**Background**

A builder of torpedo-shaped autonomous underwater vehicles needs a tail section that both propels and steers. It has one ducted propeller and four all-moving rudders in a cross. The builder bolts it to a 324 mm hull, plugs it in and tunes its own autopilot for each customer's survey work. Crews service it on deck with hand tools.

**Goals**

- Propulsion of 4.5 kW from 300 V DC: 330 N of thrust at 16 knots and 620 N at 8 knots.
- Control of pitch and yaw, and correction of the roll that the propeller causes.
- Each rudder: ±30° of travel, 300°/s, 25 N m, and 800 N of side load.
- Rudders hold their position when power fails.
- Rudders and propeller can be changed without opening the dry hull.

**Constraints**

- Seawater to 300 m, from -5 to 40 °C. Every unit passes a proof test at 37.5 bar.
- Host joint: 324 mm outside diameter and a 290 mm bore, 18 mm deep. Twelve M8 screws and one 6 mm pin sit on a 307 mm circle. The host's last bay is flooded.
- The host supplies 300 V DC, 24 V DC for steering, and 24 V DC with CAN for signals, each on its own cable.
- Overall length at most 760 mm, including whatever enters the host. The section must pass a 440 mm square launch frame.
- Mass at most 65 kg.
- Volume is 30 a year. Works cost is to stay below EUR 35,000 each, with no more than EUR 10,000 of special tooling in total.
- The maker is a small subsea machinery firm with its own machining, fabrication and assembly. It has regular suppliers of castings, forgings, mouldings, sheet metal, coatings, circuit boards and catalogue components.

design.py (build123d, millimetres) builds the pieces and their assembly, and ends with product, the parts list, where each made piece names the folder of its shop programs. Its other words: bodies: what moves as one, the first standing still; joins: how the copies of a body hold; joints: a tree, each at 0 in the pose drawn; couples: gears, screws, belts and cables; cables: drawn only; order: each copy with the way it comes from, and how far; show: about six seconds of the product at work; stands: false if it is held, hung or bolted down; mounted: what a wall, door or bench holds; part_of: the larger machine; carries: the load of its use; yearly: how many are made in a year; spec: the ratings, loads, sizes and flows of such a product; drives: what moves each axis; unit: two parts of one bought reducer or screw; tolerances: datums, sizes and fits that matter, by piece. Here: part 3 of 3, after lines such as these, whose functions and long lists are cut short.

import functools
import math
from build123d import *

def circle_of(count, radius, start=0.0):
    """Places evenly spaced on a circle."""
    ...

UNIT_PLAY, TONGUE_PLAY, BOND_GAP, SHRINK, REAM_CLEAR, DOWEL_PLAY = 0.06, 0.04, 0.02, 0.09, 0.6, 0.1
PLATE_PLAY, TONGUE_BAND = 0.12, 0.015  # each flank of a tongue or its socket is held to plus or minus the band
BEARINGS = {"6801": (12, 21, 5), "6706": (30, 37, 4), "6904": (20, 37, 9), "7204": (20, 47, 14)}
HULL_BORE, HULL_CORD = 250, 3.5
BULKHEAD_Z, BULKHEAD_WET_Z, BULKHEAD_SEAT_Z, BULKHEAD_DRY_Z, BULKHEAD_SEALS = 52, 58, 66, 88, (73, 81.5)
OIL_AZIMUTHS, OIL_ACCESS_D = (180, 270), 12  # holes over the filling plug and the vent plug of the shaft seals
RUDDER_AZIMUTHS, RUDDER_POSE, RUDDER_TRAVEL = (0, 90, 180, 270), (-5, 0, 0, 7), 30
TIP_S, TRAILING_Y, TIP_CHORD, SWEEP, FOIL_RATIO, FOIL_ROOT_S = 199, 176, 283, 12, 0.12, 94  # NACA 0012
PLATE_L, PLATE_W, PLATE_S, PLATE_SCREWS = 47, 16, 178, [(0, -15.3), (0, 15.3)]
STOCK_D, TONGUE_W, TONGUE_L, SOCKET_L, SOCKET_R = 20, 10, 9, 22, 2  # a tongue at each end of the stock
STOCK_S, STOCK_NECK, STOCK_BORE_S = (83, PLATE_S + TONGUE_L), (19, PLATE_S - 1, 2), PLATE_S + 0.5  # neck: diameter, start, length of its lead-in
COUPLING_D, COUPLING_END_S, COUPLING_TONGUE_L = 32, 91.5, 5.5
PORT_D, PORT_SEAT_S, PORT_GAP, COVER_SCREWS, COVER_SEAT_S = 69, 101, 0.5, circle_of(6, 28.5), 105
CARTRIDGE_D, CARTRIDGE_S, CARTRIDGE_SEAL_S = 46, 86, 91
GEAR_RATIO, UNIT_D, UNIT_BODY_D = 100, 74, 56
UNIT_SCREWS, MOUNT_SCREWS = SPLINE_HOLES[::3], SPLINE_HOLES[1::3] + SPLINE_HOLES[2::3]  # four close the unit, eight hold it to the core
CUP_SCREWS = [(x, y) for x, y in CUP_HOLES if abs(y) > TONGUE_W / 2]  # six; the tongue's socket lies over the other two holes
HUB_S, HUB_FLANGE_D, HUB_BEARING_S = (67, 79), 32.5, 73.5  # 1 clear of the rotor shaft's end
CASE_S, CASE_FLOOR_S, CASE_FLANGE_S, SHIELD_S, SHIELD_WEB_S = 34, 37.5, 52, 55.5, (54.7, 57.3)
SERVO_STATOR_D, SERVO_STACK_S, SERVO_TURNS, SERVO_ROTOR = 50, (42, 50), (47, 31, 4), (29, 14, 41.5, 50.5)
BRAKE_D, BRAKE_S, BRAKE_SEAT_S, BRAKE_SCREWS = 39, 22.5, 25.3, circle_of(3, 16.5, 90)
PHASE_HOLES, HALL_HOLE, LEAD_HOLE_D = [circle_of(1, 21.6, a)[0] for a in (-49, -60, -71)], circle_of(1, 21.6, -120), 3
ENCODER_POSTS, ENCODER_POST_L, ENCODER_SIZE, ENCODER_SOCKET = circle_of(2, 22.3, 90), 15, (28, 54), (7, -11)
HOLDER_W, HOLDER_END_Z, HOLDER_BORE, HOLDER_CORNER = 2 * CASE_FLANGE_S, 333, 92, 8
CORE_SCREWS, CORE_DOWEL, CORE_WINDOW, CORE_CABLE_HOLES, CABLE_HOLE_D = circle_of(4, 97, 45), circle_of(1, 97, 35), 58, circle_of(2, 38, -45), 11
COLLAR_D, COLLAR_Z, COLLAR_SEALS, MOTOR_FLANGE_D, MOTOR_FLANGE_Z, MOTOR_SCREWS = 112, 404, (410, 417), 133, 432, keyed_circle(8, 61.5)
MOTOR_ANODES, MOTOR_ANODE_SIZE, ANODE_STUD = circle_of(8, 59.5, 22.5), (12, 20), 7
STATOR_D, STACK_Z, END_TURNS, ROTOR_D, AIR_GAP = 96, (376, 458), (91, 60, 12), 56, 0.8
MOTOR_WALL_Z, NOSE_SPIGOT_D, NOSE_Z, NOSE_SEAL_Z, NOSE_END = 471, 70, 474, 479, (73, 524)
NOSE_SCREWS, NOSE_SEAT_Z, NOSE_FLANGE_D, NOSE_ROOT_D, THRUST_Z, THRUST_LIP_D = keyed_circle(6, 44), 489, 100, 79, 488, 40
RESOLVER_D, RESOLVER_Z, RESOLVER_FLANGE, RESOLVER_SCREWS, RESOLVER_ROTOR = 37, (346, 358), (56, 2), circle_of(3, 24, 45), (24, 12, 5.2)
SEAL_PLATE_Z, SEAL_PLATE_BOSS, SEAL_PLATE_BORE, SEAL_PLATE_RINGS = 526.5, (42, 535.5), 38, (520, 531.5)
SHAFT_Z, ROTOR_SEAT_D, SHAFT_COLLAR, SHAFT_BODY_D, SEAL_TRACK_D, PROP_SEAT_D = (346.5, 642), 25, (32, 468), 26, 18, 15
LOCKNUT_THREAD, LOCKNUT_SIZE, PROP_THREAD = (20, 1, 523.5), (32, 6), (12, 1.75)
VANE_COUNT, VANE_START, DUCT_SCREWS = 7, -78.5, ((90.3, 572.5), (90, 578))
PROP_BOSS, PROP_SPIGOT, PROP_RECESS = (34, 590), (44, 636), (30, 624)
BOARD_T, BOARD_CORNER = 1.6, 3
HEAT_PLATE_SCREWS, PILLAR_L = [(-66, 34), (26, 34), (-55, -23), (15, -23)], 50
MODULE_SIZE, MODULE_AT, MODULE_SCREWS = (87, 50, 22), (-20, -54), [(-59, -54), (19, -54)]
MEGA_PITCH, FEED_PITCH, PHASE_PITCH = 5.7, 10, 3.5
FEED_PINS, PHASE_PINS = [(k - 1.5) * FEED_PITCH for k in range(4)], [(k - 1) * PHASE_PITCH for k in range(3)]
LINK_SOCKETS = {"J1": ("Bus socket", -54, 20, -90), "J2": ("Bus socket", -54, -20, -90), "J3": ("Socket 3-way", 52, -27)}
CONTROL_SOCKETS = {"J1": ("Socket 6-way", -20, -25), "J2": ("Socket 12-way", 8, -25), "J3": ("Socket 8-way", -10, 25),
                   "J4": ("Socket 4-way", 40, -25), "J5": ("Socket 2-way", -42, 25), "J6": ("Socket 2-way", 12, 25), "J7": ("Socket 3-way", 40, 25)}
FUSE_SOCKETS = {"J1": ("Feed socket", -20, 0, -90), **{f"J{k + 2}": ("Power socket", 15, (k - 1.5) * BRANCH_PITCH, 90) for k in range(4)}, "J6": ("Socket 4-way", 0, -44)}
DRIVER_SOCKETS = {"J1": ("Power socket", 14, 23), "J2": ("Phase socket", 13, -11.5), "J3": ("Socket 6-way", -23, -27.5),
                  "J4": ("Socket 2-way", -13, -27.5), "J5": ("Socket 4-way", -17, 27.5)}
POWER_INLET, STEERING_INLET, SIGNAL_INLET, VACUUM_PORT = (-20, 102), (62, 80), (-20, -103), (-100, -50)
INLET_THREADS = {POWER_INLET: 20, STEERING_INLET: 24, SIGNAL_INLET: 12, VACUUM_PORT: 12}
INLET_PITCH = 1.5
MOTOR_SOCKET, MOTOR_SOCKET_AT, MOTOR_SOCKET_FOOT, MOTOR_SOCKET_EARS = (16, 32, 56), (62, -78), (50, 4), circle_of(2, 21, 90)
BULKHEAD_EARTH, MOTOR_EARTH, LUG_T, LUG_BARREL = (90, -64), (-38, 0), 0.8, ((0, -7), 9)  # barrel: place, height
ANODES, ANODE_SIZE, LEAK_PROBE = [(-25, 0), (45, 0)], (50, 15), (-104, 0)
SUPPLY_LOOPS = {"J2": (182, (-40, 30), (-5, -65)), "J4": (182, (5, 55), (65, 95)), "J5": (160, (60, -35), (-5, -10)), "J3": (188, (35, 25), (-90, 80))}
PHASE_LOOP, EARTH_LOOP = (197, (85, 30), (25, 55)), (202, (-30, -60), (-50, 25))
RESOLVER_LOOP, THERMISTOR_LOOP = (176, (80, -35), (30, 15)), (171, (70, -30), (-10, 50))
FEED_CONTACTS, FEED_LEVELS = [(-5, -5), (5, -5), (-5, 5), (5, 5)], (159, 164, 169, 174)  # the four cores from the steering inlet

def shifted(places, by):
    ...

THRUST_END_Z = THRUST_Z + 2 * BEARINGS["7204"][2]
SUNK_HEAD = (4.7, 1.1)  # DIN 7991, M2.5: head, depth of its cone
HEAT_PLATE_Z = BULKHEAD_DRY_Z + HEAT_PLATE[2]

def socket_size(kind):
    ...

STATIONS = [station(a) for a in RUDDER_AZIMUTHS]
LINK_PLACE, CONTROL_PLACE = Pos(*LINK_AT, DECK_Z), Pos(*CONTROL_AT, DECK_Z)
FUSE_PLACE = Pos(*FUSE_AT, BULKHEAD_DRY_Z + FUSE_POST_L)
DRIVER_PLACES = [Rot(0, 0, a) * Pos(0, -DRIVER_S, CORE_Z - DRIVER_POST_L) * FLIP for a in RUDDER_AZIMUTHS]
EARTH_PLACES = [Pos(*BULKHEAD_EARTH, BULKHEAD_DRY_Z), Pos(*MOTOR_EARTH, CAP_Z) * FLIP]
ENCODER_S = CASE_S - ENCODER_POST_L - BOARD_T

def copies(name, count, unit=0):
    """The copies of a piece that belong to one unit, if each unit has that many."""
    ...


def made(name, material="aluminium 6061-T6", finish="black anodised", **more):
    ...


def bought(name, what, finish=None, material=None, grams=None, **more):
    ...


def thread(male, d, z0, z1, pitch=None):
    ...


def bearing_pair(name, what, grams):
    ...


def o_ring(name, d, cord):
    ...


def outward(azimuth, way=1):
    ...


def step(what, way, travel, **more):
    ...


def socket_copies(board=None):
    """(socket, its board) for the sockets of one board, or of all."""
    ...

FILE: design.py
def plug(place, sockets_of, ref, pin=0.0):
    """Where a lead enters that plug; pin is the distance along its row from the middle."""
    kind, x, y, *turn = sockets_of[ref]
    return (place * Pos(x, y, BOARD_T + socket_size(kind)[2]) * Rot(0, 0, sum(turn)) * Pos(pin, 0)).position


def lead(d, finish, *corners):
    """A cable in straight runs between corners, each rounded to 3.3 diameters."""
    points = [Vector(c) for c in corners]
    ways = [(b - a).normalized() for a, b in zip(points, points[1:])]
    run = [(points[0], ways[0])]
    for corner, come, go in zip(points[1:], ways, ways[1:]):
        reach = 3.3 * d * math.tan(math.radians(come.get_angle(go)) / 2)
        run += [(corner - come * reach, come), (corner + go * reach, go)]
    run.append((points[-1], ways[-1]))
    return {"d": d, "finish": finish, "through": [["hull", [round(v, 2) for v in point], [round(v, 4) for v in way]] for point, way in run]}


def at_height(point, z):
    return (point[0], point[1], z) if isinstance(point, tuple) else (point.X, point.Y, z)


def level(start, end, z, *places):
    """Corners at z: over start, at the places, over end."""
    return [at_height(point, z) for point in (start, *places, end)]


def bridge(d, finish, start, end, *run):
    """A lead that rises from one plug, runs level and enters another."""
    return lead(d, finish, start, *level(start, end, *run), end)


def steering_leads(k):
    """Supply and CAN to one driver board; from it phases, Hall sensors, brake and encoder. Leads are threaded first and then get their plugs."""
    on = lambda *local: (STATIONS[k] * Pos(*local)).position
    into = lambda ref, pin=0.0: plug(DRIVER_PLACES[k], DRIVER_SOCKETS, ref, pin)
    out_of = lambda hole: [(*hole, CASE_FLOOR_S + 0.5), (*hole, 23)]
    leads = []
    for end, d, finish, z, path in (
            *[(into("J2", pin), 2.2, "orange rubber", 209, out_of(hole)) for pin, hole in zip(PHASE_PINS[::-1], PHASE_HOLES)],
            (into("J3"), 2.5, "grey rubber", 212, out_of(HALL_HOLE[0])),
            (into("J4"), 2, "red rubber", 217, [(-6, -math.sqrt(BRAKE_D**2 / 4 - 36), 26)]),
            (into("J5"), 2, "grey rubber", 206, [(ENCODER_SOCKET[0], ENCODER_SOCKET[1] - 5.1, ENCODER_S - 2.2)])):
        points = [on(*p) for p in path]
        leads.append(lead(d, finish, *points, *level(points[-1], end, z), end))
    source, loop = list(SUPPLY_LOOPS.items())[k]
    return [*leads, bridge(7, "black rubber", plug(FUSE_PLACE, FUSE_SOCKETS, source), into("J1"), *loop)]


def thruster_leads():
    (power, signal), top = CORE_CABLE_HOLES, STACK_Z[0] - END_TURNS[2]
    terminal_z, terminal_y = HEAT_PLATE_Z + 14, MODULE_AT[1] - 15
    phases, link = (MODULE_AT[0] + MODULE_SIZE[0] / 2, terminal_y, terminal_z), (MODULE_AT[0] - MODULE_SIZE[0] / 2, MODULE_AT[1] + 15, terminal_z)
    control = lambda ref: plug(CONTROL_PLACE, CONTROL_SOCKETS, ref)
    bus_out = plug(LINK_PLACE, LINK_SOCKETS, "J2")
    header = (MODULE_AT[0] + 8, MODULE_AT[1] - MODULE_SIZE[1] / 2, terminal_z + 3)
    resolver = (signal[0] * RESOLVER_D / 76, signal[1] * RESOLVER_D / 76, RESOLVER_Z[0] + 2.5)
    resolver_way, thermistor_way = shifted([(0.8, 0.8), (-1.3, -1.3)], signal)
    (socket_x, socket_y), (width, _, height) = MOTOR_SOCKET_AT, MOTOR_SOCKET
    phase_plug, earth_plug = [(socket_x, socket_y + pole, BULKHEAD_DRY_Z + height) for pole in (4, -11.5)]
    bulkhead_lug, motor_lug = [(place * Pos(*LUG_BARREL[0], LUG_BARREL[1])).position for place in EARTH_PLACES]
    inlet_z = BULKHEAD_DRY_Z + 2
    return [
        bridge(7, "red rubber", (*POWER_INLET, inlet_z), plug(LINK_PLACE, LINK_SOCKETS, "J1"), 196),
        lead(6, "red rubber", bus_out, *level(bus_out, (-100, -30), 192), (-100, link[1], terminal_z), link),
        lead(8, "orange rubber", phases, (socket_x - width / 2, terminal_y, terminal_z)),
        bridge(8, "orange rubber", phase_plug, (*power, top), *PHASE_LOOP),
        lead(3, "green rubber", bulkhead_lug, at_height(bulkhead_lug, terminal_z), (socket_x + width / 2, earth_plug[1], terminal_z)),
        lead(3, "green rubber", earth_plug, *level(earth_plug, (0, 0), *EARTH_LOOP), *level((0, 0), motor_lug, HOLDER_END_Z - 2), motor_lug),
        *[bridge(4.6, "red rubber" if abs(pin) < FEED_PITCH else "black rubber", (*contact, inlet_z), plug(FUSE_PLACE, FUSE_SOCKETS, "J1", pin), z)
          for contact, pin, z in zip(shifted(FEED_CONTACTS, STEERING_INLET), FEED_PINS, FEED_LEVELS)],
        bridge(3.5, "grey rubber", (*SIGNAL_INLET, inlet_z), control("J1"), 170),
        lead(2, "grey rubber", header, (header[0], -96, header[2]), *level((header[0], -96), control("J2"), 165), control("J2")),
        lead(3.5, "grey rubber", control("J3"), *level(control("J3"), resolver_way, *RESOLVER_LOOP), (*resolver_way, resolver[2]), resolver),
        bridge(2, "white rubber", control("J6"), (*thermistor_way, top), *THERMISTOR_LOOP),
        bridge(2.5, "grey rubber", control("J4"), plug(FUSE_PLACE, FUSE_SOCKETS, "J6"), 166),
        bridge(2, "white rubber", (LEAK_PROBE[0], LEAK_PROBE[1] - 9, BULKHEAD_DRY_Z + 8), control("J5"), 165),
        bridge(2, "white rubber", plug(LINK_PLACE, LINK_SOCKETS, "J3"), control("J7"), 165),
    ]


AFT, FORE, SIDE = [0, 0, 1], [0, 0, -1], [1, 0, 0]
UNITS = range(len(RUDDER_AZIMUTHS))


def rudder_body(k):
    single = ("Rudder", "Tip plate", "Stock screw", "Stop pin", "Stock", "Stock bearing inner", "Journal circlip", "Coupling", "Output hub", "Hub bearing inner", "Flexspline", "Encoder pin", "Encoder magnet")
    return [f"{name}-{k + 1}" for name in single] + copies("Plate screw", 2, k) + copies("Flexspline screw", len(CUP_SCREWS), k)


def rotor_body(k):
    return [f"{name}-{k + 1}" for name in ("Rotor shaft", "Steering rotor", "Wave generator", "Rotor circlip", "Brake disc")] + copies("Rotor bearing inner", 2, k)


def steering_joins(k):
    n = k + 1
    return [[f"Stop pin-{n}", f"Rudder-{n}", "press"], [f"Encoder pin-{n}", f"Output hub-{n}", "press"], [f"Encoder magnet-{n}", f"Encoder pin-{n}", "glue"],
            [f"Hub bearing inner-{n}", f"Output hub-{n}", "glue"], [f"Hub bearing outer-{n}", f"Gear case-{n}", "glue"],
            [f"Steering stator-{n}", f"Motor case-{n}", "glue"], [f"Steering rotor-{n}", f"Rotor shaft-{n}", "glue"],
            [f"Unit dowel-{n}", "Core holder-1", "press"], [f"Encoder socket-{n}", f"Encoder board-{n}", "solder"],
            [f"Stock bearing inner-{n}", f"Stock-{n}", "press"], [f"Stock bush-{n}", f"Cartridge-{n}", "press"], [f"Cover dowel-{n}", "Middle shell-1", "press"],
            *[[ring, f"Rotor shaft-{n}", "press"] for ring in copies("Rotor bearing inner", 2, k)]]


def rings(name, n):
    return [f"{name} inner-{n}", f"{name} outer-{n}"]


def steering_groups(k):
    n, out, inward = k + 1, outward(RUDDER_AZIMUTHS[k]), outward(RUDDER_AZIMUTHS[k], -1)
    return [
        {"group": f"output {n}", "steps": [
            {"put": [f"Output hub-{n}"]}, step(rings("Hub bearing", n), out, 15), step(f"Flexspline-{n}", inward, 25), step(copies("Flexspline screw", len(CUP_SCREWS), k), inward, 25),
            step(f"Encoder pin-{n}", inward, 25), step(f"Encoder magnet-{n}", inward, 10), step(f"Gear case-{n}", out, 25)]},
        {"group": f"rotor {n}", "steps": [
            {"put": [f"Rotor shaft-{n}"]}, step(f"Steering rotor-{n}", inward, 30), step(rings("Rotor bearing", 2 * k + 1), inward, 20), step(rings("Rotor bearing", 2 * k + 2), out, 20)]},
        {"group": f"encoder {n}", "steps": [{"put": [f"Encoder board-{n}"]}, step(f"Encoder socket-{n}", inward, 10)]},
        {"group": f"unit {n}", "steps": [
            {"put": [f"Motor case-{n}"]}, step(f"Steering stator-{n}", out, 30), step(f"@rotor {n}", out, 40), step(f"Bearing shield-{n}", out, 20),
            step(f"Circular spline-{n}", out, 15), step(f"Wave generator-{n}", out, 15), step(f"Rotor circlip-{n}", out, 10), step(f"@output {n}", out, 55),
            step(copies("Unit screw", 4, k), out, 30), step([f"Brake magnet-{n}", f"Brake disc-{n}"], inward, 20), step(copies("Brake screw", 3, k), inward, 20),
            step(copies("Encoder spacer", 2, k), inward, 20), step(f"@encoder {n}", inward, 15), step(copies("Encoder screw", 2, k), inward, 25)]},
        {"group": f"stock {n}", "steps": [
            {"put": [f"Stock-{n}"]}, step(rings("Stock bearing", n), inward, 30), step(f"Journal circlip-{n}", inward, 20)]},
        {"group": f"cartridge {n}", "steps": [
            {"put": [f"Cartridge-{n}"]}, step(f"Stock O-ring-{n}", out, 40), step(f"Stock seal-{n}", out, 35), step(f"Stock bush-{n}", out, 25), step(f"Cartridge O-ring-{n}", inward, 15),
            step(f"@stock {n}", inward, 115), step(f"Stock circlip-{n}", inward, 15)]},
        {"group": f"blade {n}", "steps": [
            {"put": [f"Rudder-{n}"]}, step(f"Stop pin-{n}", inward, 40), step(f"Tip plate-{n}", out, 25), step(copies("Plate screw", 2, k), out, 40)]},
    ]


def port_steps(units):
    return [step(what, outward(RUDDER_AZIMUTHS[k]), travel) for k in units
            for what, travel in ((f"Coupling-{k + 1}", 70), (f"Cover dowel-{k + 1}", 35), (f"@cartridge {k + 1}", 70), (f"Port cover-{k + 1}", 95), (copies("Cover screw", 6, k), 45))]


def board_group(board, way, *more):
    return {"group": board.lower(), "steps": [{"put": [board]}, step([socket for socket, _ in socket_copies(board)], way, 30), *more]}


ORDER = [
    *[group for k in UNITS for group in steering_groups(k)],
    *[board_group(f"Driver board-{k + 1}", FORE) for k in UNITS],
    board_group("Capacitor board-1", AFT, step(copies("Capacitor", 6), FORE, 20)), board_group("Control board-1", AFT), board_group("Fuse board-1", AFT),
    {"group": "core", "steps": [
        {"put": ["Core holder-1"]}, step(copies("Holder dowel", 2), FORE, 15), step("Core plate-1", FORE, 20), step(copies("Holder screw", 4), FORE, 30), step("Core dowel-1", AFT, 15), step(copies("Grommet", 2), FORE, 15),
        *[s for k in UNITS for out in [outward(RUDDER_AZIMUTHS[k])] for s in (step(f"Unit dowel-{k + 1}", out, 15), step(f"@unit {k + 1}", out, 50), step(copies("Mount screw", len(MOUNT_SCREWS), k), out, 35))],
        step(copies("Driver spacer", 16) + copies("Gap pad", 4), FORE, 15), step([f"@driver board-{k + 1}" for k in UNITS], FORE, 20), step(copies("Driver screw", 16), FORE, 25)]},
    {"group": "shaft", "steps": [{"put": ["Main shaft-1"]}, step("Rotor key-1", SIDE, 15), step("Main rotor-1", FORE, 120)]},
    {"group": "plate", "steps": [{"put": ["Seal plate-1"]}, step("Face seal seat-1", AFT, 20), step("Plate O-ring-1", FORE, 15), step("Carrier O-ring-1", AFT, 15)]},
    {"group": "carrier", "steps": [{"put": ["Seal carrier-1"]}, step("Face seal seat-2", AFT, 20)]},

    {"group": "nose", "steps": [
        {"put": ["Bearing nose-1"]}, step("Nose O-ring-1", FORE, 15), step(rings("Thrust bearing", 1), AFT, 45), step(rings("Thrust bearing", 2), AFT, 30),
        step("@shaft", FORE, 180), step("Bearing nut-1", AFT, 135), step("Thrust shim-1", AFT, 135), step("@plate", AFT, 135), step("Face seal bellows-1", AFT, 115), step("Seal circlip-1", AFT, 95),
        step("@carrier", AFT, 125), step(copies("Carrier screw", 6), AFT, 65), step("Face seal bellows-2", AFT, 85), step("Seal circlip-2", AFT, 65),
        *[step(f"Oil plug-{k + 1}", outward(a), 20) for k, a in enumerate(OIL_AZIMUTHS)]]},  # the oil goes in at one plug, the air out at the other
    {"group": "cap", "steps": [{"put": ["End cap-1"]}, step("Wave spring-1", AFT, 20), step(rings("Front bearing", 1), AFT, 20), step("Front circlip-1", AFT, 10), step(copies("Grommet", 2, 1), FORE, 15)]},
    {"group": "thruster", "steps": [
        {"put": ["Motor housing-1"]}, step("Main stator-1", FORE, 120), step("@nose", AFT, 145), step(copies("Nose screw", 6), AFT, 50),
        step("@cap", FORE, 35), step(copies("Cap screw", 6), FORE, 25), step(["Resolver stator-1", "Resolver rotor-1"], FORE, 20), step(copies("Resolver screw", 3), FORE, 20),
        step("Shaft washer-1", FORE, 10), step("Shaft screw-1", FORE, 20), step("Earth lug-2", FORE, 15), step("Earth screw-2", FORE, 20), step("Motor O-ring-2", FORE, 80), step("Motor O-ring-1", FORE, 80)]},
    {"group": "stern", "steps": [
        {"put": ["Middle shell-1"]}, step("@thruster", AFT, 95), step(copies("Motor screw", 8), AFT, 80), step(copies("Motor anode", 8), AFT, 70), step("Rear dowel-1", AFT, 20), step("@core", FORE, 155),
        *port_steps(UNITS[1::2]), step(copies("Core screw", 4), FORE, 80),  # two opposite stocks centre the core before it is screwed down
        step("Hull O-ring-4", FORE, 25), step("Hull O-ring-3", FORE, 20)]},
    {"group": "bulkhead", "steps": [
        {"put": ["Bulkhead-1"]}, step(["Power inlet-1", "Steering inlet-1", "Signal inlet-1", "Vacuum plug-1", *copies("Anode", 2)], FORE, 45), step(copies("Anode screw", 2), FORE, 30),
        step(["Heat plate-1", "Leak probe-1", "Motor socket-1", "Earth lug-1"], AFT, 20), step([*copies("Heat plate screw", 4), "Probe screw-1", "Earth screw-1"], AFT, 25), step(copies("Socket screw", 2), AFT, 65),
        step("Power module-1", AFT, 20), step(copies("Module screw", 2), AFT, 35),
        step(copies("Pillar", 8), AFT, 60), step(copies("Fuse board spacer", 4), AFT, 20), step(["@capacitor board-1", "@control board-1", "@fuse board-1"], AFT, 60),
        step(copies("Pillar screw", 8) + copies("Fuse board screw", 4), AFT, 30), step("Hull O-ring-1", AFT, 110), step("Hull O-ring-2", AFT, 100)]},
    {"group": "bow", "steps": [
        {"put": ["Front shell-1"]}, step("@bulkhead", FORE, 160), step("Joint ring-1", FORE, 45), step(copies("Joint screw", 12), FORE, 95), step("Shell dowel-1", AFT, 20)]},
    {"put": ["@bow"]},
    step("@stern", AFT, 40), step(copies("Shell screw", 10), AFT, 75), *port_steps(UNITS[::2]),
    step("Rear shell-1", AFT, 225), step(copies("Rear screw", 8), AFT, 60),
    step("Propeller key-1", SIDE, 10), step("Vane ring-1", AFT, 85), step(copies("Vane screw", VANE_COUNT), AFT, 45),
    step("Propeller-1", AFT, 60), step("Propeller washer-1", AFT, 25), step("Propeller nut-1", AFT, 25), step("Cone dowel-1", AFT, 15),
    {"group": "cone", "steps": [{"put": ["Hub cone-1"]}, step("Cone cap-1", AFT, 10), step(copies("Cone cap screw", 4), AFT, 15)]},
    step("@cone", AFT, 25), step("Cone screw-1", AFT, 60), step("Duct-1", AFT, 130),
    *[step(copies("Duct screw", 2, k), [round(v, 4) for v in (*way, 0)], 20) for k, way in enumerate(circle_of(VANE_COUNT, 1, VANE_START))],
    *[s for k in UNITS for out in [outward(RUDDER_AZIMUTHS[k])] for s in (step(f"@blade {k + 1}", out, 80), step(f"Stock screw-{k + 1}", out, 30))],
]

ORANGE, STEEL, A4 = "#dc6606 paint", "stainless steel 316", "stainless steel"
# Every screw is set with medium thread locker, which also keeps the sea from between steel and aluminium.
SCREWS = {"Joint screw": "M8x55", "Shell screw": "M6x16", "Rear screw": "M5x16", "Anode screw": "M6x16", "Plate screw": "M5x30", "Stock screw": "M5x16", "Cover screw": "M4x12",
          "Brake screw": "M2.5x12", "Encoder screw": "M2.5x20", "Unit screw": "M3x16", "Mount screw": "M3x25", "Holder screw": "M6x20",
          "Core screw": "M6x20", "Motor screw": "M5x20", "Cap screw": "M4x16", "Resolver screw": "M3x8", "Shaft screw": "M5x12", "Nose screw": "M4x12", "Carrier screw": "M4x16",
          "Vane screw": "M4x25", "Cone cap screw": "M2.5x8", "Cone screw": "M6x50", "Probe screw": "M3x12", "Heat plate screw": "M5x12", "Module screw": "M4x14",
          "Socket screw": "M4x12", "Earth screw": "M4x8", "Pillar screw": "M4x10", "Fuse board screw": "M3x20", "Driver screw": "M3x14"}
GEAR_SET, SERVO_MOTOR = "flat strain wave reducer set, size 20, 100:1, 28 N m rated, 57 N m peak", "frameless brushless motor 50 x 8 with Hall sensors, 24 V 180 W, 0.35 N m at 5000 r/min"
MAIN_MOTOR, BRAKE = "frameless brushless motor 96 x 82 with winding thermistor, 300 V 4500 W, 15 N m at 2800 r/min", "spring-applied brake 39 x 11.5, 24 V 5 W, 0.32 N m"
RESOLVER, FACE_SEAL = "frameless resolver, size 15, 7 V", "balanced mechanical face seal for a shaft of 18, silicon carbide on carbon, 40 bar"
INLET_L = BULKHEAD_DRY_Z - BULKHEAD_WET_Z + 2


def inlet(name, place, what, grams):
    m = INLET_THREADS[place]
    return bought(name, f"watertight bulkhead connector, {what}, M{m} x {INLET_PITCH}", A4, STEEL, grams, threads=[thread(True, m, 0, -INLET_L, INLET_PITCH)])


def flanks(width, z, across=False):
    """The two faces of a tongue or socket, as toleranced features."""
    return [{"at": [0, side * width / 2, z] if across else [side * width / 2, 0, z], "place": TONGUE_BAND} for side in (-1, 1)]


def helm(*angles, turns):
    return {"move": {**{f"rudder {k + 1}": a - RUDDER_POSE[k] for k, a in enumerate(angles)}, "propeller": 360 * turns}, "seconds": 1, "steady": True}


product = {
    "name": "AUV tail power section, 324 mm",
    "yearly": 30,
    "pieces": {
        **made("Front shell", finish=ORANGE), **made("Middle shell", finish=ORANGE), **made("Rear shell", finish=ORANGE), **made("Port cover", finish=ORANGE),
        **made("Joint ring", finish="#c8381a paint"), **made("Bulkhead"), **made("Rudder", finish="#131317 paint"), **made("Duct", finish="#0b0b10 paint"), **made("Hub cone", finish="#0b0b10 paint"),
        **made("Vane ring"), **made("Cartridge", STEEL, A4), **made("Gear case"), **made("Motor case"), **made("Bearing shield", finish="aluminium"),
        **made("Core holder", finish="aluminium"), **made("Core plate", finish="aluminium"), **made("Heat plate", "copper", "nickel"),
        **made("Motor housing"), **made("End cap"), **made("Bearing nose"), **made("Seal plate", STEEL, A4), **made("Seal carrier", STEEL, A4),
        **made("Tip plate", STEEL, A4), **made("Stock", STEEL, A4), **made("Propeller", STEEL, A4), **made("Cone cap", STEEL, A4),
        **made("Main shaft", STEEL, A4, threads=[thread(True, 20, THRUST_END_Z, LOCKNUT_THREAD[2], 1), thread(True, 12, PROP_RECESS[1] + 2.5, SHAFT_Z[1])]),
        **made("Output hub", "alloy steel 42CrMo4", "steel"), **made("Coupling", "alloy steel 42CrMo4", "steel"), **made("Rotor shaft", "alloy steel 42CrMo4", "steel"), **made("Encoder pin", "brass C360", "brass"),
        **{key: value for name in ("Capacitor", "Control", "Fuse", "Driver", "Encoder") for key, value in made(f"{name} board", "FR4", "green plastic").items()},
        **{name: {"bought": f"ISO4762 {size}", "finish": A4, "material": STEEL} for name, size in SCREWS.items()},
        **bought("Flexspline screw", "ISO4762 M4x8", "blackened steel", "alloy steel 42CrMo4"),  # grade 12.9, tightened to 4.5 N m
        **bought("Duct screw", "countersunk socket screw DIN 7991 M2.5x14, A4", A4, STEEL, 0.6, threads=[thread(True, 2.5, -SUNK_HEAD[1], -14)]),
        **bought("Stop pin", "ISO2338 8x24", A4, STEEL), **bought("Cone dowel", "ISO2338 3x8", A4, STEEL), **bought("Unit dowel", "ISO2338 3x8"), **bought("Holder dowel", "ISO2338 4x12"), **bought("Core dowel", "ISO2338 5x14"),
        **bought("Shell dowel", "ISO2338 5x20", A4, STEEL), **bought("Rear dowel", "ISO2338 3x8", A4, STEEL), **bought("Cover dowel", "ISO2338 3x8", A4, STEEL),
        **o_ring("Hull O-ring", HULL_BORE, HULL_CORD), **o_ring("Cartridge O-ring", CARTRIDGE_D, 2.5), **o_ring("Motor O-ring", COLLAR_D, 2.5),
        **o_ring("Nose O-ring", NOSE_SPIGOT_D, 2.5), **o_ring("Plate O-ring", BEARINGS["7204"][1], 2), **o_ring("Carrier O-ring", SEAL_PLATE_BOSS[0], 2),
        **bought("Stock O-ring", "ORING 19.6x2.5", "black rubber", "rubber NBR"),
        **bought("Stock seal", "rotary X-ring seal for a shaft of 20, FKM with a PTFE face, 100 bar", "brown rubber", "rubber FKM", 0.8),
        **bought("Stock bush", "plain bearing bush 20 x 22 x 20, polymer for use under water", "dark grey plastic", "PPS-GF40", 2.2),
        **bought("Face seal seat", FACE_SEAL, "dark grey plastic", "silicon carbide", 12), **bought("Face seal bellows", FACE_SEAL, A4, STEEL, 38),
        **bearing_pair("Stock bearing", "ball bearing 6904-2RS, 20 x 37 x 9", 38), **bearing_pair("Hub bearing", "thin-section ball bearing 6706-2RS, 30 x 37 x 4", 8),
        **bearing_pair("Thrust bearing", "angular-contact ball bearing 7204, 20 x 47 x 14, paired back to back", 110),
        **bought("Rotor bearing inner", "BEARING 6801"), **bought("Rotor bearing outer", "BEARING 6801"), **bearing_pair("Front bearing", "ball bearing 6904-2RS, 20 x 37 x 9", 38),
        **bought("Stock circlip", "circlip DIN 472, 37 x 1.5", "blackened steel", "spring steel", 3.8, flexible=True),
        **bought("Front circlip", "circlip DIN 472, 37 x 1.5", "blackened steel", "spring steel", 3.8, flexible=True),
        **bought("Journal circlip", "circlip DIN 471, 20 x 1.2", "blackened steel", "spring steel", 1.3, flexible=True),
        **bought("Seal circlip", "circlip DIN 471, 18 x 1.2, A4", A4, STEEL, 1.1, flexible=True),
        **bought("Rotor circlip", "circlip DIN 471, 11 x 1", "blackened steel", "spring steel", 0.4, flexible=True),
        **bought("Wave spring", "wave spring washer 36 x 30 x 0.5", "steel", "spring steel", 1.2, flexible=True),
        **bought("Circular spline", GEAR_SET, "steel", "alloy steel 42CrMo4", 70), **bought("Flexspline", GEAR_SET, "steel", "alloy steel 42CrMo4", 22), **bought("Wave generator", GEAR_SET, "steel", "alloy steel 42CrMo4", 48),
        **bought("Steering stator", SERVO_MOTOR, "copper", "copper", 85), **bought("Steering rotor", SERVO_MOTOR, "steel", "steel C45", 32),
        **bought("Brake magnet", BRAKE, "zinc steel", "steel C45", 68), **bought("Brake disc", BRAKE, "blackened steel", "steel C45", 7),
        **bought("Encoder magnet", "MAGNET 5x2"),  # magnetised across its diameter
        **bought("Main stator", MAIN_MOTOR, "copper", "copper", 3300), **bought("Main rotor", MAIN_MOTOR, "steel", "steel C45", 1220),
        **bought("Resolver stator", RESOLVER, "steel", "steel C45", 60), **bought("Resolver rotor", RESOLVER, "steel", "steel C45", 30),
        **bought("Rotor key", "parallel key DIN 6885 A 8 x 7 x 63", "steel", "steel C45", 27), **bought("Propeller key", "parallel key DIN 6885 A 5 x 5 x 25, A4", A4, STEEL, 4.7),
        **bought("Bearing nut", "bearing lock nut KM 4, M20 x 1, self-locking", "steel", "steel C45", 20, threads=[thread(False, 20, 0, LOCKNUT_SIZE[1], 1)]),
        **bought("Thrust shim", "shim rings DIN 988, 37 x 47, 0.5 nominal, picked to suit in steps of 0.05", "steel", "spring steel", 2.6),
        **bought("Shaft washer", "washer ISO 7093, 5.3 x 15 x 1.2", A4, STEEL, 1.5), **bought("Propeller washer", "ISO7089 M12", A4, STEEL), **bought("Propeller nut", "ISO7040 M12", A4, STEEL),  # the nut is tightened to 10 N m
        **bought("Oil plug", "screw plug M6 with bonded seal", A4, STEEL, 4, threads=[thread(True, 6, 0, -6)]),
        **bought("Vacuum plug", "vacuum test plug M12 x 1.5 with face seal", A4, STEEL, 24, threads=[thread(True, INLET_THREADS[VACUUM_PORT], 0, -14, INLET_PITCH)]),
        # The discs protect the flooded hull joint. The pencils stand in the fairing's open water, on threads that stay bare, and protect the stern.
        **bought("Anode", "zinc anode, disc 50 x 15", "zinc", "zinc", 198),
        **bought("Motor anode", "zinc pencil anode 12 x 20 with an M5 stud", "zinc", "zinc", 16, threads=[thread(True, 5, 0, -ANODE_STUD)]),
        **inlet("Power inlet", POWER_INLET, "2 touch-proof poles, 600 V 50 A, earthed through its shell", 190),
        **inlet("Steering inlet", STEERING_INLET, "4 contacts, 50 A each", 270), **inlet("Signal inlet", SIGNAL_INLET, "8 contacts, 5 A each", 80),
        **bought("Grommet", "slit cable grommet with a flange, for a hole of 11 and a lead of 8", "black rubber", "rubber EPDM", 0.6),
        **bought("Leak probe", "leak probe with two electrodes, 3.3 V", "blue plastic", "ABS", 3),
        **bought("Power module", "intelligent power module, six IGBTs with isolated, interlocked gate drivers and current sensing, 600 V 50 A", "black plastic", "PPS-GF40", 220),
        **bought("Capacitor", "snap-in electrolytic capacitor 470 uF 400 V, 30 x 45", "#1c2f8a plastic", "aluminium 1050-H14", 48),
        **bought("Pillar", "hexagon pillar M4 x 50, male and female", "brass", "brass C360", 18, threads=[thread(True, 4, 0, -8), thread(False, 4, PILLAR_L, PILLAR_L - 10)]),
        **bought("Encoder spacer", "spacer sleeve 4.5 x 2.7 x 15", "brass", "brass C360", 1.3), **bought("Driver spacer", "spacer sleeve 6 x 3.2 x 6", "brass", "brass C360", 1),
        **bought("Fuse board spacer", "spacer sleeve 6 x 3.2 x 10", "brass", "brass C360", 1.7),
        **bought("Bus socket", "Mega-Fit header with its plug, 6 contacts, 600 V 23 A each", "black plastic", "PA6-GF30 V0", 12),
        **bought("Feed socket", "Mini-Fit Sr header with its plug, 4 contacts, 50 A each", "black plastic", "PA6-GF30 V0", 34),
        **bought("Power socket", "Mega-Fit header with its plug, 4 contacts, 600 V 23 A each", "black plastic", "PA6-GF30 V0", 8),
        **bought("Phase socket", "MR30 header with its plug, 3 contacts, 15 A each, 30 A at peak", "yellow plastic", "PA6 V0", 2.5),
        **bought("Motor socket", "flanged plug-in terminal block with its keyed plug, 4 poles, 630 V 41 A", "green plastic", "PA6 V0", 55),
        **bought("Earth lug", "toothed ring lug for M4 and a wire of 2.5 mm2, bent 90 degrees", "nickel", "copper", 1.5),
        **bought("Gap pad", "thermal gap pad 30 x 9 x 6.5, self-adhesive", "grey rubber", "silicone", 4),
        **{key: value for ways in (2, 3, 4, 6, 8, 12) for key, value in bought(f"Socket {ways}-way", f"JST GH header with its plug, {ways} ways, 50 V 1 A", "white plastic", "PA6 V0", 0.4).items()},
        **bought("Encoder socket", "JST GH side-entry header with its plug, 4 ways, 50 V 1 A", "white plastic", "PA6 V0", 0.4),
    },
    "bodies": {
        "hull": ["Front shell-1"],
        "propeller": [f"{name}-1" for name in ("Main shaft", "Main rotor", "Rotor key", "Front bearing inner", "Resolver rotor", "Shaft washer", "Shaft screw", "Bearing nut",
                                               "Propeller", "Propeller key", "Propeller washer", "Propeller nut", "Hub cone", "Cone dowel", "Cone cap", "Cone screw")]
        + copies("Thrust bearing inner", 2) + copies("Face seal bellows", 2) + copies("Seal circlip", 2) + copies("Cone cap screw", 4),
        **{f"rudder {k + 1}": rudder_body(k) for k in UNITS},
        **{f"steering rotor {k + 1}": rotor_body(k) for k in UNITS},
    },
    "joins": [
        *[join for k in UNITS for join in steering_joins(k)],
        ["Main stator-1", "Motor housing-1", "press"], ["Main rotor-1", "Main shaft-1", "press"], ["Front bearing inner-1", "Main shaft-1", "press"],
        *[[ring, "Main shaft-1", "press"] for ring in copies("Thrust bearing inner", 2)],
        ["Face seal seat-1", "Seal plate-1", "press"], ["Face seal seat-2", "Seal carrier-1", "press"], *[[seal, "Main shaft-1", "press"] for seal in copies("Face seal bellows", 2)],
        ["Shell dowel-1", "Front shell-1", "press"], ["Rear dowel-1", "Middle shell-1", "press"],
        *[[dowel, "Core holder-1", "press"] for dowel in copies("Holder dowel", 2)], ["Core dowel-1", "Core plate-1", "press"], ["Cone dowel-1", "Propeller-1", "press"],
        *[[screw, "Main shaft-1", "glue"] for screw in ("Cone screw-1", "Shaft screw-1")],  # thread locker
        *[[grommet, wall, "press"] for k, wall in enumerate(("Core plate-1", "End cap-1")) for grommet in copies("Grommet", 2, k)],
        *[[pad, "Core plate-1", "glue"] for pad in copies("Gap pad", 4)],
        *[[socket, board, "solder"] for socket, board in socket_copies()], *[[can, "Capacitor board-1", "solder"] for can in copies("Capacitor", 6)],
    ],
    # Each rudder has its whole range, wherever its neighbours stand in theirs.
    "joints": [
        {"name": "propeller", "type": "hinge", "on": "hull", "moves": "propeller", "at": [0, 0, THRUST_Z], "axis": FORE},
        *[{"name": f"rudder {k + 1}", "type": "hinge", "on": "hull", "moves": f"rudder {k + 1}", "at": list((STATIONS[k] * Pos(0, 0, PORT_SEAT_S)).position), "axis": outward(RUDDER_AZIMUTHS[k]),
           "range": [-RUDDER_TRAVEL - RUDDER_POSE[k], RUDDER_TRAVEL - RUDDER_POSE[k]]} for k in UNITS],
        *[{"name": f"steering rotor {k + 1}", "type": "hinge", "on": "hull", "moves": f"steering rotor {k + 1}", "at": list((STATIONS[k] * Pos(0, 0, SERVO_STACK_S[0])).position),
           "axis": outward(RUDDER_AZIMUTHS[k])} for k in UNITS],
    ],
    "couples": [{"follows": f"steering rotor {k + 1}", "drive": f"rudder {k + 1}", "ratio": -GEAR_RATIO, "between": [f"Wave generator-{k + 1}", f"Flexspline-{k + 1}"], "unit": True} for k in UNITS],
    "drives": [
        {"joint": "propeller", "by": ["Main stator-1", "Main rotor-1"], "rated": 15, "peak": 30, "speed": 16800, "brake": False},
        *[{"joint": f"rudder {k + 1}", "by": [f"Steering stator-{k + 1}", f"Steering rotor-{k + 1}"], "rated": 25, "peak": 50, "speed": 300, "brake": True} for k in UNITS],
    ],
    # Rails. Propulsion: 300 V 15 A from the host's fuse, precharge and contactor, by the power inlet to the capacitor board, from there to the power module.
    #   Steering: 24 V, 9.5 A a unit and 19 A at peak, 76 A for all four, from the host's 80 A fuse by the steering inlet and two cores of 6 mm2 a pole to the fuse board;
    #   from there one 20 A blade fuse and one lead (two cores of 2.5 mm2 and a CAN pair) to each driver board, whose two switches set its address.
    #   Signal: 24 V 0.21 A, CAN and the enable loop, by the signal inlet and a 0.5 A fuse to the control board, which makes 15 V for the power module and the resolver, 5 V and 3.3 V.
    #   No rail touches the hull. Earth comes in by the power inlet's shell to the bulkhead, and goes on by a wire of 2.5 mm2 through the motor socket to the motor's end cap.
    #   Threads, the seats of the earth lugs and the faces of the hull's joints are masked, stay bare and get jointing compound.
    # Main motor: power module, motor socket, three cores of 2.5 mm2 through core plate and end cap. Resolver: control board J3. Winding thermistor: J6. Leak probe: J5.
    #   Bus voltage: J7, from the linear coupler on the capacitor board, by a screened pair with 3-way plugs that fit no sensor's socket.
    #   The power module takes its six gate signals from J2 and reports current and faults there. J4 carries CAN on to the fuse board and reads its 24 V.
    # Each steering unit: three cores of 1.5 mm2 from its driver board's J2, Hall sensors on J3, brake on J4, output encoder on J5.
    # Stop: there is no button. The host opens the enable loop, which blocks the gate signals, and its contactors; without 24 V the brakes close.
    "cables": [*thruster_leads(), *[cable for k in UNITS for cable in steering_leads(k)]],
    "order": ORDER,
    # Tongues and sockets get their last pass on both flanks in one set-up, and are gauged.
    "tolerances": {
        "Tip plate": {"general": "ISO 2768-mK", "features": flanks(TONGUE_W, PLATE_S + TONGUE_L / 2)},
        "Stock": {"general": "ISO 2768-mK", "features": [face for start in (STOCK_S[0], PLATE_S) for face in flanks(TONGUE_W - TONGUE_PLAY, start + TONGUE_L / 2)]},
        "Coupling": {"general": "ISO 2768-mK", "features": flanks(TONGUE_W, STOCK_S[0] + TONGUE_L / 2) + flanks(TONGUE_W - TONGUE_PLAY, HUB_S[1] - COUPLING_TONGUE_L / 2, across=True)},
        "Output hub": {"general": "ISO 2768-mK", "features": flanks(TONGUE_W, HUB_S[1] - COUPLING_TONGUE_L / 2, across=True)},
    },
    "show": [helm(28, 0, -28, 0, turns=2), helm(-28, 0, 28, 0, turns=4), helm(0, 28, 0, -28, turns=6), helm(0, -28, 0, 28, turns=8),
             helm(*[side * RUDDER_TRAVEL for side in (1, -1, -1, 1)], turns=10), helm(20, 20, 20, 20, turns=12), helm(*RUDDER_POSE, turns=14)],
    "part_of": "autonomous underwater vehicle with a hull of 324 mm",
    "stands": False, "mounted": ["Joint ring-1"],
    "carries": [{"on": ["Propeller-1"], "newtons": 650}, {"on": ["Rudder-1"], "newtons": 800, "way": SIDE}],
    "spec": {"grams": 65000, "size": [2 * TIP_S, 2 * TIP_S, None], "volts": 300, "watts": 4500, "ip": 68,
             "loads": [{"joint": "propeller", "newton_metres": 15}, *[{"joint": f"rudder {k + 1}", "newton_metres": 25} for k in UNITS]]},
}
